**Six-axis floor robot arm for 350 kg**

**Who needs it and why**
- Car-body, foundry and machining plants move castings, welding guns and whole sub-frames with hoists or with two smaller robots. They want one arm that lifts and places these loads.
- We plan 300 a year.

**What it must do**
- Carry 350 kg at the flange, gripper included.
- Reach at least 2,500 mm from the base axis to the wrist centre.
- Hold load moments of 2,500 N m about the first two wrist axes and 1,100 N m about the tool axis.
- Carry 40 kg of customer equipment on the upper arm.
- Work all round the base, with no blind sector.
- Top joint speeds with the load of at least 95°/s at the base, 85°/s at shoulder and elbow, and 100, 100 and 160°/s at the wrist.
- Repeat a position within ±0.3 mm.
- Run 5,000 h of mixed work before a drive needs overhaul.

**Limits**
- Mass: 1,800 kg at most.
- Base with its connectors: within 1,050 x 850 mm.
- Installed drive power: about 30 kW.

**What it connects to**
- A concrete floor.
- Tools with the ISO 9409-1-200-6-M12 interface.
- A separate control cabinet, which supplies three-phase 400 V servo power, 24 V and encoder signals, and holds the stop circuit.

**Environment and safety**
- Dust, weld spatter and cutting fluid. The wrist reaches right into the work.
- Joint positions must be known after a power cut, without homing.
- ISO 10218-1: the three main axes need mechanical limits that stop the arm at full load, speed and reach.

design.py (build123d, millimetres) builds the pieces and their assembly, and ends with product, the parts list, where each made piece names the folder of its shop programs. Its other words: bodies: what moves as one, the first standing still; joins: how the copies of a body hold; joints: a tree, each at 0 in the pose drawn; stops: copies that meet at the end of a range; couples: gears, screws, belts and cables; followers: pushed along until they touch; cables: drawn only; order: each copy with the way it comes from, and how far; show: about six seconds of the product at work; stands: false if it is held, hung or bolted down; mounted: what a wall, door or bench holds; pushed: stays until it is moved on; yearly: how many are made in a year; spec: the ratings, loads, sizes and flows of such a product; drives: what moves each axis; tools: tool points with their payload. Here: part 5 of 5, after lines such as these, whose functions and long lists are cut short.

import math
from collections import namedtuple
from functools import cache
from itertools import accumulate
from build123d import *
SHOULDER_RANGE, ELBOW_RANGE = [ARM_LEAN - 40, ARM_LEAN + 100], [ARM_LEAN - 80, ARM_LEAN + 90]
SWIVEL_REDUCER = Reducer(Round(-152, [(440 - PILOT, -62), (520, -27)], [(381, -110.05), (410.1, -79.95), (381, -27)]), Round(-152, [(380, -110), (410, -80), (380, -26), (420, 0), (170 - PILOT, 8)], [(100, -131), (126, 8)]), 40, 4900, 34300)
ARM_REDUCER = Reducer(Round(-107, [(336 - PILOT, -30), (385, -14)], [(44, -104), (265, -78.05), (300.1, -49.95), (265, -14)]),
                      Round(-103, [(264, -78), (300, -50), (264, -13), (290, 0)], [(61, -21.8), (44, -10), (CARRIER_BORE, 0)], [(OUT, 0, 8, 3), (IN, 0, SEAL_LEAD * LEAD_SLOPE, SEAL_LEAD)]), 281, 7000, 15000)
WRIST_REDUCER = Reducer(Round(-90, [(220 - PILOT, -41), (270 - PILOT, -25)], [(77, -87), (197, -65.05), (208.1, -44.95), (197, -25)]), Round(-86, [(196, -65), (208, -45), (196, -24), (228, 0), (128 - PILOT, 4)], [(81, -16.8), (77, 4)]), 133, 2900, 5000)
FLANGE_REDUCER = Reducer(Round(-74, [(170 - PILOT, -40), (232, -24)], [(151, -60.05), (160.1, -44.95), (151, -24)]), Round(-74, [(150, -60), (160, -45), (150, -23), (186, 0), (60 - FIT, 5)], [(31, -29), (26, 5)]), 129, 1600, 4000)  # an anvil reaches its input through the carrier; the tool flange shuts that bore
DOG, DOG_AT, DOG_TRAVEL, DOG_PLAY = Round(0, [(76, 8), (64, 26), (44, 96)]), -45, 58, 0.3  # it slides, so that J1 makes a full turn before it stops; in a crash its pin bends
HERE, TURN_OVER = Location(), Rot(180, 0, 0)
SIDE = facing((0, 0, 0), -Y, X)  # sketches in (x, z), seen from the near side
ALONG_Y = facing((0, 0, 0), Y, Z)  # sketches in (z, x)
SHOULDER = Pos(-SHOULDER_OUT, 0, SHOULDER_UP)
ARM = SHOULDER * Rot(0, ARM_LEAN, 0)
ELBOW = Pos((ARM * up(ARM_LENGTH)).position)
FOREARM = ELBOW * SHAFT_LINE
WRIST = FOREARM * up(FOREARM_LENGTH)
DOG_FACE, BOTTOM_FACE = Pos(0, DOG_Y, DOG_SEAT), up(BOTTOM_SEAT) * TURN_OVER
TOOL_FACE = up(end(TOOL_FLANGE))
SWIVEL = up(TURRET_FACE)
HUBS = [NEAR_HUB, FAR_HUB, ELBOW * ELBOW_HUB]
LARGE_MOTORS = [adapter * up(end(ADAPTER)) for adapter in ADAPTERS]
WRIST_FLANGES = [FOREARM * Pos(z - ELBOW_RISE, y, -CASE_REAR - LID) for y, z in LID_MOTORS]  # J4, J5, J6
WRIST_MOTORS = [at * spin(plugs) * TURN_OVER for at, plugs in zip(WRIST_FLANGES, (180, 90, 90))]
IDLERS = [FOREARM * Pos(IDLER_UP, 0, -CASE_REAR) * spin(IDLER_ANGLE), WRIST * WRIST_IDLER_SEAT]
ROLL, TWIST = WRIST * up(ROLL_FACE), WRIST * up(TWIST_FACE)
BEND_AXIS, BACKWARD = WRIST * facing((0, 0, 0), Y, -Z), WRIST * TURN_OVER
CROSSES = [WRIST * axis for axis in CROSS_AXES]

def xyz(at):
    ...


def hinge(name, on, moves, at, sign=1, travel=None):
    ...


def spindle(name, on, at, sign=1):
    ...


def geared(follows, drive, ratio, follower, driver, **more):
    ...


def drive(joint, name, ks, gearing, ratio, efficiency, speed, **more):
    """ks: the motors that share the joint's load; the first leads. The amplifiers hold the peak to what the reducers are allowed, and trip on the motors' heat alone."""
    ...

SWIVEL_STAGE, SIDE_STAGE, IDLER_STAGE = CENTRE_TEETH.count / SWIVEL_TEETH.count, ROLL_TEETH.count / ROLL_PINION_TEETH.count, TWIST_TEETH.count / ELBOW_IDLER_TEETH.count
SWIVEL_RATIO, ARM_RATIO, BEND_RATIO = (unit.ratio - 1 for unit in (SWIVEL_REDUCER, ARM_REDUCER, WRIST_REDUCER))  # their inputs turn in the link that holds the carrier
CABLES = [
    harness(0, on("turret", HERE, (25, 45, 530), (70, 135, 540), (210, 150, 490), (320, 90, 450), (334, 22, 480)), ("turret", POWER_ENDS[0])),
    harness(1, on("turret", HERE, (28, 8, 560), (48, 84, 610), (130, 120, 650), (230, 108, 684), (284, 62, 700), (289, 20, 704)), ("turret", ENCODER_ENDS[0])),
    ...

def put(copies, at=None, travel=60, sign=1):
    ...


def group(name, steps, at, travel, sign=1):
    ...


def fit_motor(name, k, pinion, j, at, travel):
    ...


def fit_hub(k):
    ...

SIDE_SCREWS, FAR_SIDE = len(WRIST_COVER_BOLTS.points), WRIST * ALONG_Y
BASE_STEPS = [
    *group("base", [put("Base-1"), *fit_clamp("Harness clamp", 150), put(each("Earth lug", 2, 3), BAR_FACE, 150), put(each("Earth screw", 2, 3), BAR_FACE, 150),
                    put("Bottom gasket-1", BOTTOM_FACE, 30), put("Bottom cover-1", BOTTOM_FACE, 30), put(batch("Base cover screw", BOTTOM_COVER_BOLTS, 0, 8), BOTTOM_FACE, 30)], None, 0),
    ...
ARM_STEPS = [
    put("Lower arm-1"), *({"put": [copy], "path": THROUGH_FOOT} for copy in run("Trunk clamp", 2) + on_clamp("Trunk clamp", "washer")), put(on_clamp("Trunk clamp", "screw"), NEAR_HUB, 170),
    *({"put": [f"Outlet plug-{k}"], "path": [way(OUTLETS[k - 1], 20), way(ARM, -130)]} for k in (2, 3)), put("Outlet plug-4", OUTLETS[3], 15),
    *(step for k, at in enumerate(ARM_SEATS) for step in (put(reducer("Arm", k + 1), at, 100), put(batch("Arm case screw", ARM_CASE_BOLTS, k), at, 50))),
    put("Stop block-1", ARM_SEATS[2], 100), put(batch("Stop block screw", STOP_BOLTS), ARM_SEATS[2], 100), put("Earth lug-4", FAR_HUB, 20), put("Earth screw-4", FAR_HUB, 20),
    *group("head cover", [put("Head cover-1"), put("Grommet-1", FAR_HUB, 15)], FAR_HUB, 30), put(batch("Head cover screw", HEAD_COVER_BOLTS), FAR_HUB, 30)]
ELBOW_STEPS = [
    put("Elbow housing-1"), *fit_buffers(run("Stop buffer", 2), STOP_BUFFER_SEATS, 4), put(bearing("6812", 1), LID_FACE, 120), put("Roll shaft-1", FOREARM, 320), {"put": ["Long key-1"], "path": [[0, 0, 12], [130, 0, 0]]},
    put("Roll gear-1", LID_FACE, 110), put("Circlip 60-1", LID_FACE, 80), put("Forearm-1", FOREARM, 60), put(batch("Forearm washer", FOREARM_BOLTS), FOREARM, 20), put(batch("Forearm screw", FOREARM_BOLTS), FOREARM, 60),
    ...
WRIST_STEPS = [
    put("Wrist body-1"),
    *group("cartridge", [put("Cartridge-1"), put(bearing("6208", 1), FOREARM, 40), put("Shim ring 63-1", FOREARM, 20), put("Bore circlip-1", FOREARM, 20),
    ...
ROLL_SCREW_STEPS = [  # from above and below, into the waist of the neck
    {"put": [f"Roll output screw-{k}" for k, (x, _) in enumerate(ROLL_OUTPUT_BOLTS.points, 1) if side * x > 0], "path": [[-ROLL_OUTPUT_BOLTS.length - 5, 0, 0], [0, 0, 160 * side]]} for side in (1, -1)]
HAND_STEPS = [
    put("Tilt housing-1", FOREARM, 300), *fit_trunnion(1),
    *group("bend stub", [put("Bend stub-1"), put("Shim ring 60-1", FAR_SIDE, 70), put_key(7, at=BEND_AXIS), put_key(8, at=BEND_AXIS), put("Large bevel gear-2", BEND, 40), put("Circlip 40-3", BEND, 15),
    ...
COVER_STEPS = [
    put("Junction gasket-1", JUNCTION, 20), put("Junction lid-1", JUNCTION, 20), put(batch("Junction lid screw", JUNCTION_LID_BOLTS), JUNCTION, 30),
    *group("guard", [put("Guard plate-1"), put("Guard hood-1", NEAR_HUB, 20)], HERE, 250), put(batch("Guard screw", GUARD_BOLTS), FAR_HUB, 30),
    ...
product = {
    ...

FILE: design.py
    # J1, J2 and J3 meet buffers just beyond the controller's limits
    "joints": [
        hinge("J1", "base", "turret", SWIVEL, 1, [-180, 180]),
        hinge("J2", "turret", "lower arm", SHOULDER * SIDE, 1, SHOULDER_RANGE),
        hinge("J3", "lower arm", "upper arm", ELBOW * ALONG_Y, 1, ELBOW_RANGE),
        hinge("J4", "upper arm", "wrist", ROLL, 1, [-360, 360]),
        hinge("J5", "wrist", "hand", FAR_SIDE, 1, [-125, 125]),
        hinge("J6", "hand", "flange", TWIST, 1, [-360, 360]),
        {"name": "stop dog", "type": "slide", "on": "base", "moves": "stop dog", "at": xyz(DOG_FACE * Pos(DOG_AT, 0)), "axis": [1, 0, 0], "range": [-DOG_TRAVEL - DOG_AT, DOG_TRAVEL - DOG_AT]},
        spindle("J1 input", "turret", SWIVEL), spindle("J1 rotor", "turret", LARGE_MOTORS[0]),
        spindle("J2 near rotor", "turret", LARGE_MOTORS[1]), spindle("J2 far rotor", "turret", LARGE_MOTORS[2], -1), spindle("J3 rotor", "upper arm", LARGE_MOTORS[3]),
        *(spindle(name, "upper arm", at) for name, at in zip(("J4 rotor", "J5 rotor", "J6 rotor"), WRIST_FLANGES)),
        spindle("J4 shaft", "upper arm", FOREARM), spindle("J5 shaft", "wrist", WRIST), spindle("J5 input", "wrist", BEND_AXIS),
        spindle("J6 elbow idler", "upper arm", IDLERS[0]), spindle("J6 shaft", "wrist", WRIST), spindle("J6 first cross shaft", "hand", CROSSES[0]),
        spindle("J6 wrist idler", "hand", IDLERS[1]), spindle("J6 second cross shaft", "hand", CROSSES[1]), spindle("J6 input", "hand", TWIST)],
    "stops": [{"joint": "stop dog", "at": side * DOG_TRAVEL - DOG_AT, "between": ["Stop dog-1", "Dog guide-1"]} for side in (-1, 1)],
    "followers": [{"joint": "stop dog", "between": ["Dog buffer-1", "Turret-1"], "pushed": True}],
    # The wrist is a differential: the J5 motor also follows J4, and the J6 motor both J4 and J5. Each couple and drive names one of them
    "couples": [
        geared("J1 input", "J1", SWIVEL_RATIO, "Swivel reducer input-1", "Swivel reducer output-1", unit=True),
        geared("J1 rotor", "J1 input", -SWIVEL_STAGE, "Swivel pinion-1", "Centre gear-1"),
        *(geared(name, joint, -ARM_RATIO, f"Arm reducer input-{k}", f"Arm reducer {'case' if joint == 'J2' else 'output'}-{k}", unit=True) for k, (name, joint) in enumerate((("J2 near rotor", "J2"), ("J2 far rotor", "J2"), ("J3 rotor", "J3")), 1)),
        geared("J4 shaft", "J4", WRIST_REDUCER.ratio, "Wrist reducer input-1", "Wrist reducer output-1", unit=True),
        geared("J4 rotor", "J4 shaft", -SIDE_STAGE, "Roll pinion-1", "Roll gear-1"),
        geared("J5 input", "J5", -BEND_RATIO, "Wrist reducer input-2", "Wrist reducer case-2", unit=True),
        geared("J5 shaft", "J5 input", 1, "Large bevel gear-1", "Large bevel gear-2"),
        geared("J5 rotor", "J5 shaft", -SIDE_STAGE, "Bend pinion-1", "Bend gear-1"),
        geared("J6 input", "J6", FLANGE_REDUCER.ratio, "Flange reducer input-1", "Flange reducer output-1", unit=True),
        geared("J6 second cross shaft", "J6 input", -1, "Small bevel gear-3", "Small bevel gear-4"),
        geared("J6 wrist idler", "J6 second cross shaft", -1, "Wrist idler-1", "Cross gear-2"),
        geared("J6 first cross shaft", "J6 wrist idler", -1, "Cross gear-1", "Wrist idler-1"),
        geared("J6 shaft", "J6 first cross shaft", 1, "Small bevel gear-1", "Small bevel gear-2"),
        geared("J6 elbow idler", "J6 shaft", -IDLER_STAGE, "Elbow idler-1", "Twist gear-1"),
        geared("J6 rotor", "J6 elbow idler", -1 / IDLER_STAGE, "Twist pinion-1", "Elbow idler-1")],
    # J2 is rated at its reducers' mean over their life. The stretched arm with 350 kg asks a third more: 95% of what its motors give without a pause, and about half of what the reducers are allowed.
    "drives": [
        drive("J1", "Large", [1], SWIVEL_REDUCER, SWIVEL_STAGE * SWIVEL_RATIO, 0.82, 105),
        drive("J2", "Large", [2, 3], ARM_REDUCER, ARM_RATIO, 0.85, 95),  # a motor and a reducer in each cheek: the near one is named, and the rating is that of both
        drive("J3", "Large", [4], ARM_REDUCER, ARM_RATIO, 0.85, 95),
        drive("J4", "Wrist", [1], WRIST_REDUCER, SIDE_STAGE * WRIST_REDUCER.ratio, 0.83, 110),
        drive("J5", "Wrist", [2], WRIST_REDUCER, SIDE_STAGE * BEND_RATIO, 0.81, 110, **{"with": "J4"}),
        drive("J6", "Wrist", [3], FLANGE_REDUCER, FLANGE_REDUCER.ratio, 0.75, 180, **{"with": "J5"})],
    "tools": [{"on": "Tool flange-1", "at": xyz(TWIST * TOOL_FACE), "payload_kg": 350}],
    # Rails; three come from the cabinet, whose stop circuit cuts the first two:
    #   servo power, 3 x 400 V and earth from one fused amplifier a motor, by the two power connectors, in fluoropolymer cores:
    #     27 A on each large motor (1.3 N m/A, 6 mm2; at peak 68 A on J1, 57 A on J2 and J3), 11 A on each wrist motor (2.5 mm2; 33 A at peak); at top speed no motor induces over 350 V
    #   brakes, 24 V from the brake outputs, by the signal connector: 1 A on each large motor, 0.7 A on each wrist motor, two cores in each power lead
    #   encoders and thermistors, 5 V 0.15 A each, serial pairs to the amplifiers, by the signal connector
    #   encoder backup, 3.6 V 0.3 mA from the battery pack through the backup board into the signal connector
    # Leads, power then encoder: J1; J2 near; J2 far; the two trunks to the terminal strip in the junction box; from there J3, J4, J5 and J6.
    # Then the two of the backup; the brake pairs, from each power connector to the signal connector; the earth wires, two to the base casting and one to the connector plate;
    # and the earth strap from the lower arm to the junction box. The turret and the elbow housing are earthed by the earth cores of their motors and of that box.
    "cables": CABLES,
    "order": [*BASE_STEPS, *group("lower arm", ARM_STEPS, ARM, 450), *fit_hub(1), put("Shoulder shim-1", HERE, 330), *fit_hub(2),
              *group("upper arm", ELBOW_STEPS, HUBS[2], 300), *fit_hub(3), *group("wrist", WRIST_STEPS, FOREARM, 400), *ROLL_SCREW_STEPS, *HAND_STEPS,
              *(step for k, name in enumerate(("Roll", "Bend", "Twist"), 1) for step in fit_motor("Wrist", k, f"{name} pinion", 1, WRIST_MOTORS[k - 1], 130)), *COVER_STEPS],
    "show": [{"move": {"J1": -50, "J2": 55, "J3": -10, "J5": -25}, "seconds": 1.3}, {"move": {"J2": 75, "J3": 5, "J5": -20}, "seconds": 0.6},
             {"move": {"J2": 20, "J3": 35, "J5": 20}, "seconds": 0.9}, {"move": {"J1": 135, "J4": 120, "J5": 60, "J6": 180}, "seconds": 1.9},
             {"move": {"J1": 0, "J2": 0, "J3": 0, "J4": 0, "J5": 0, "J6": 0}, "seconds": 1.5}],
    "stands": False,
    "mounted": ["Base-1"],
    "spec": {"grams": 1620000, "volts": 400, "watts": 30000},
}
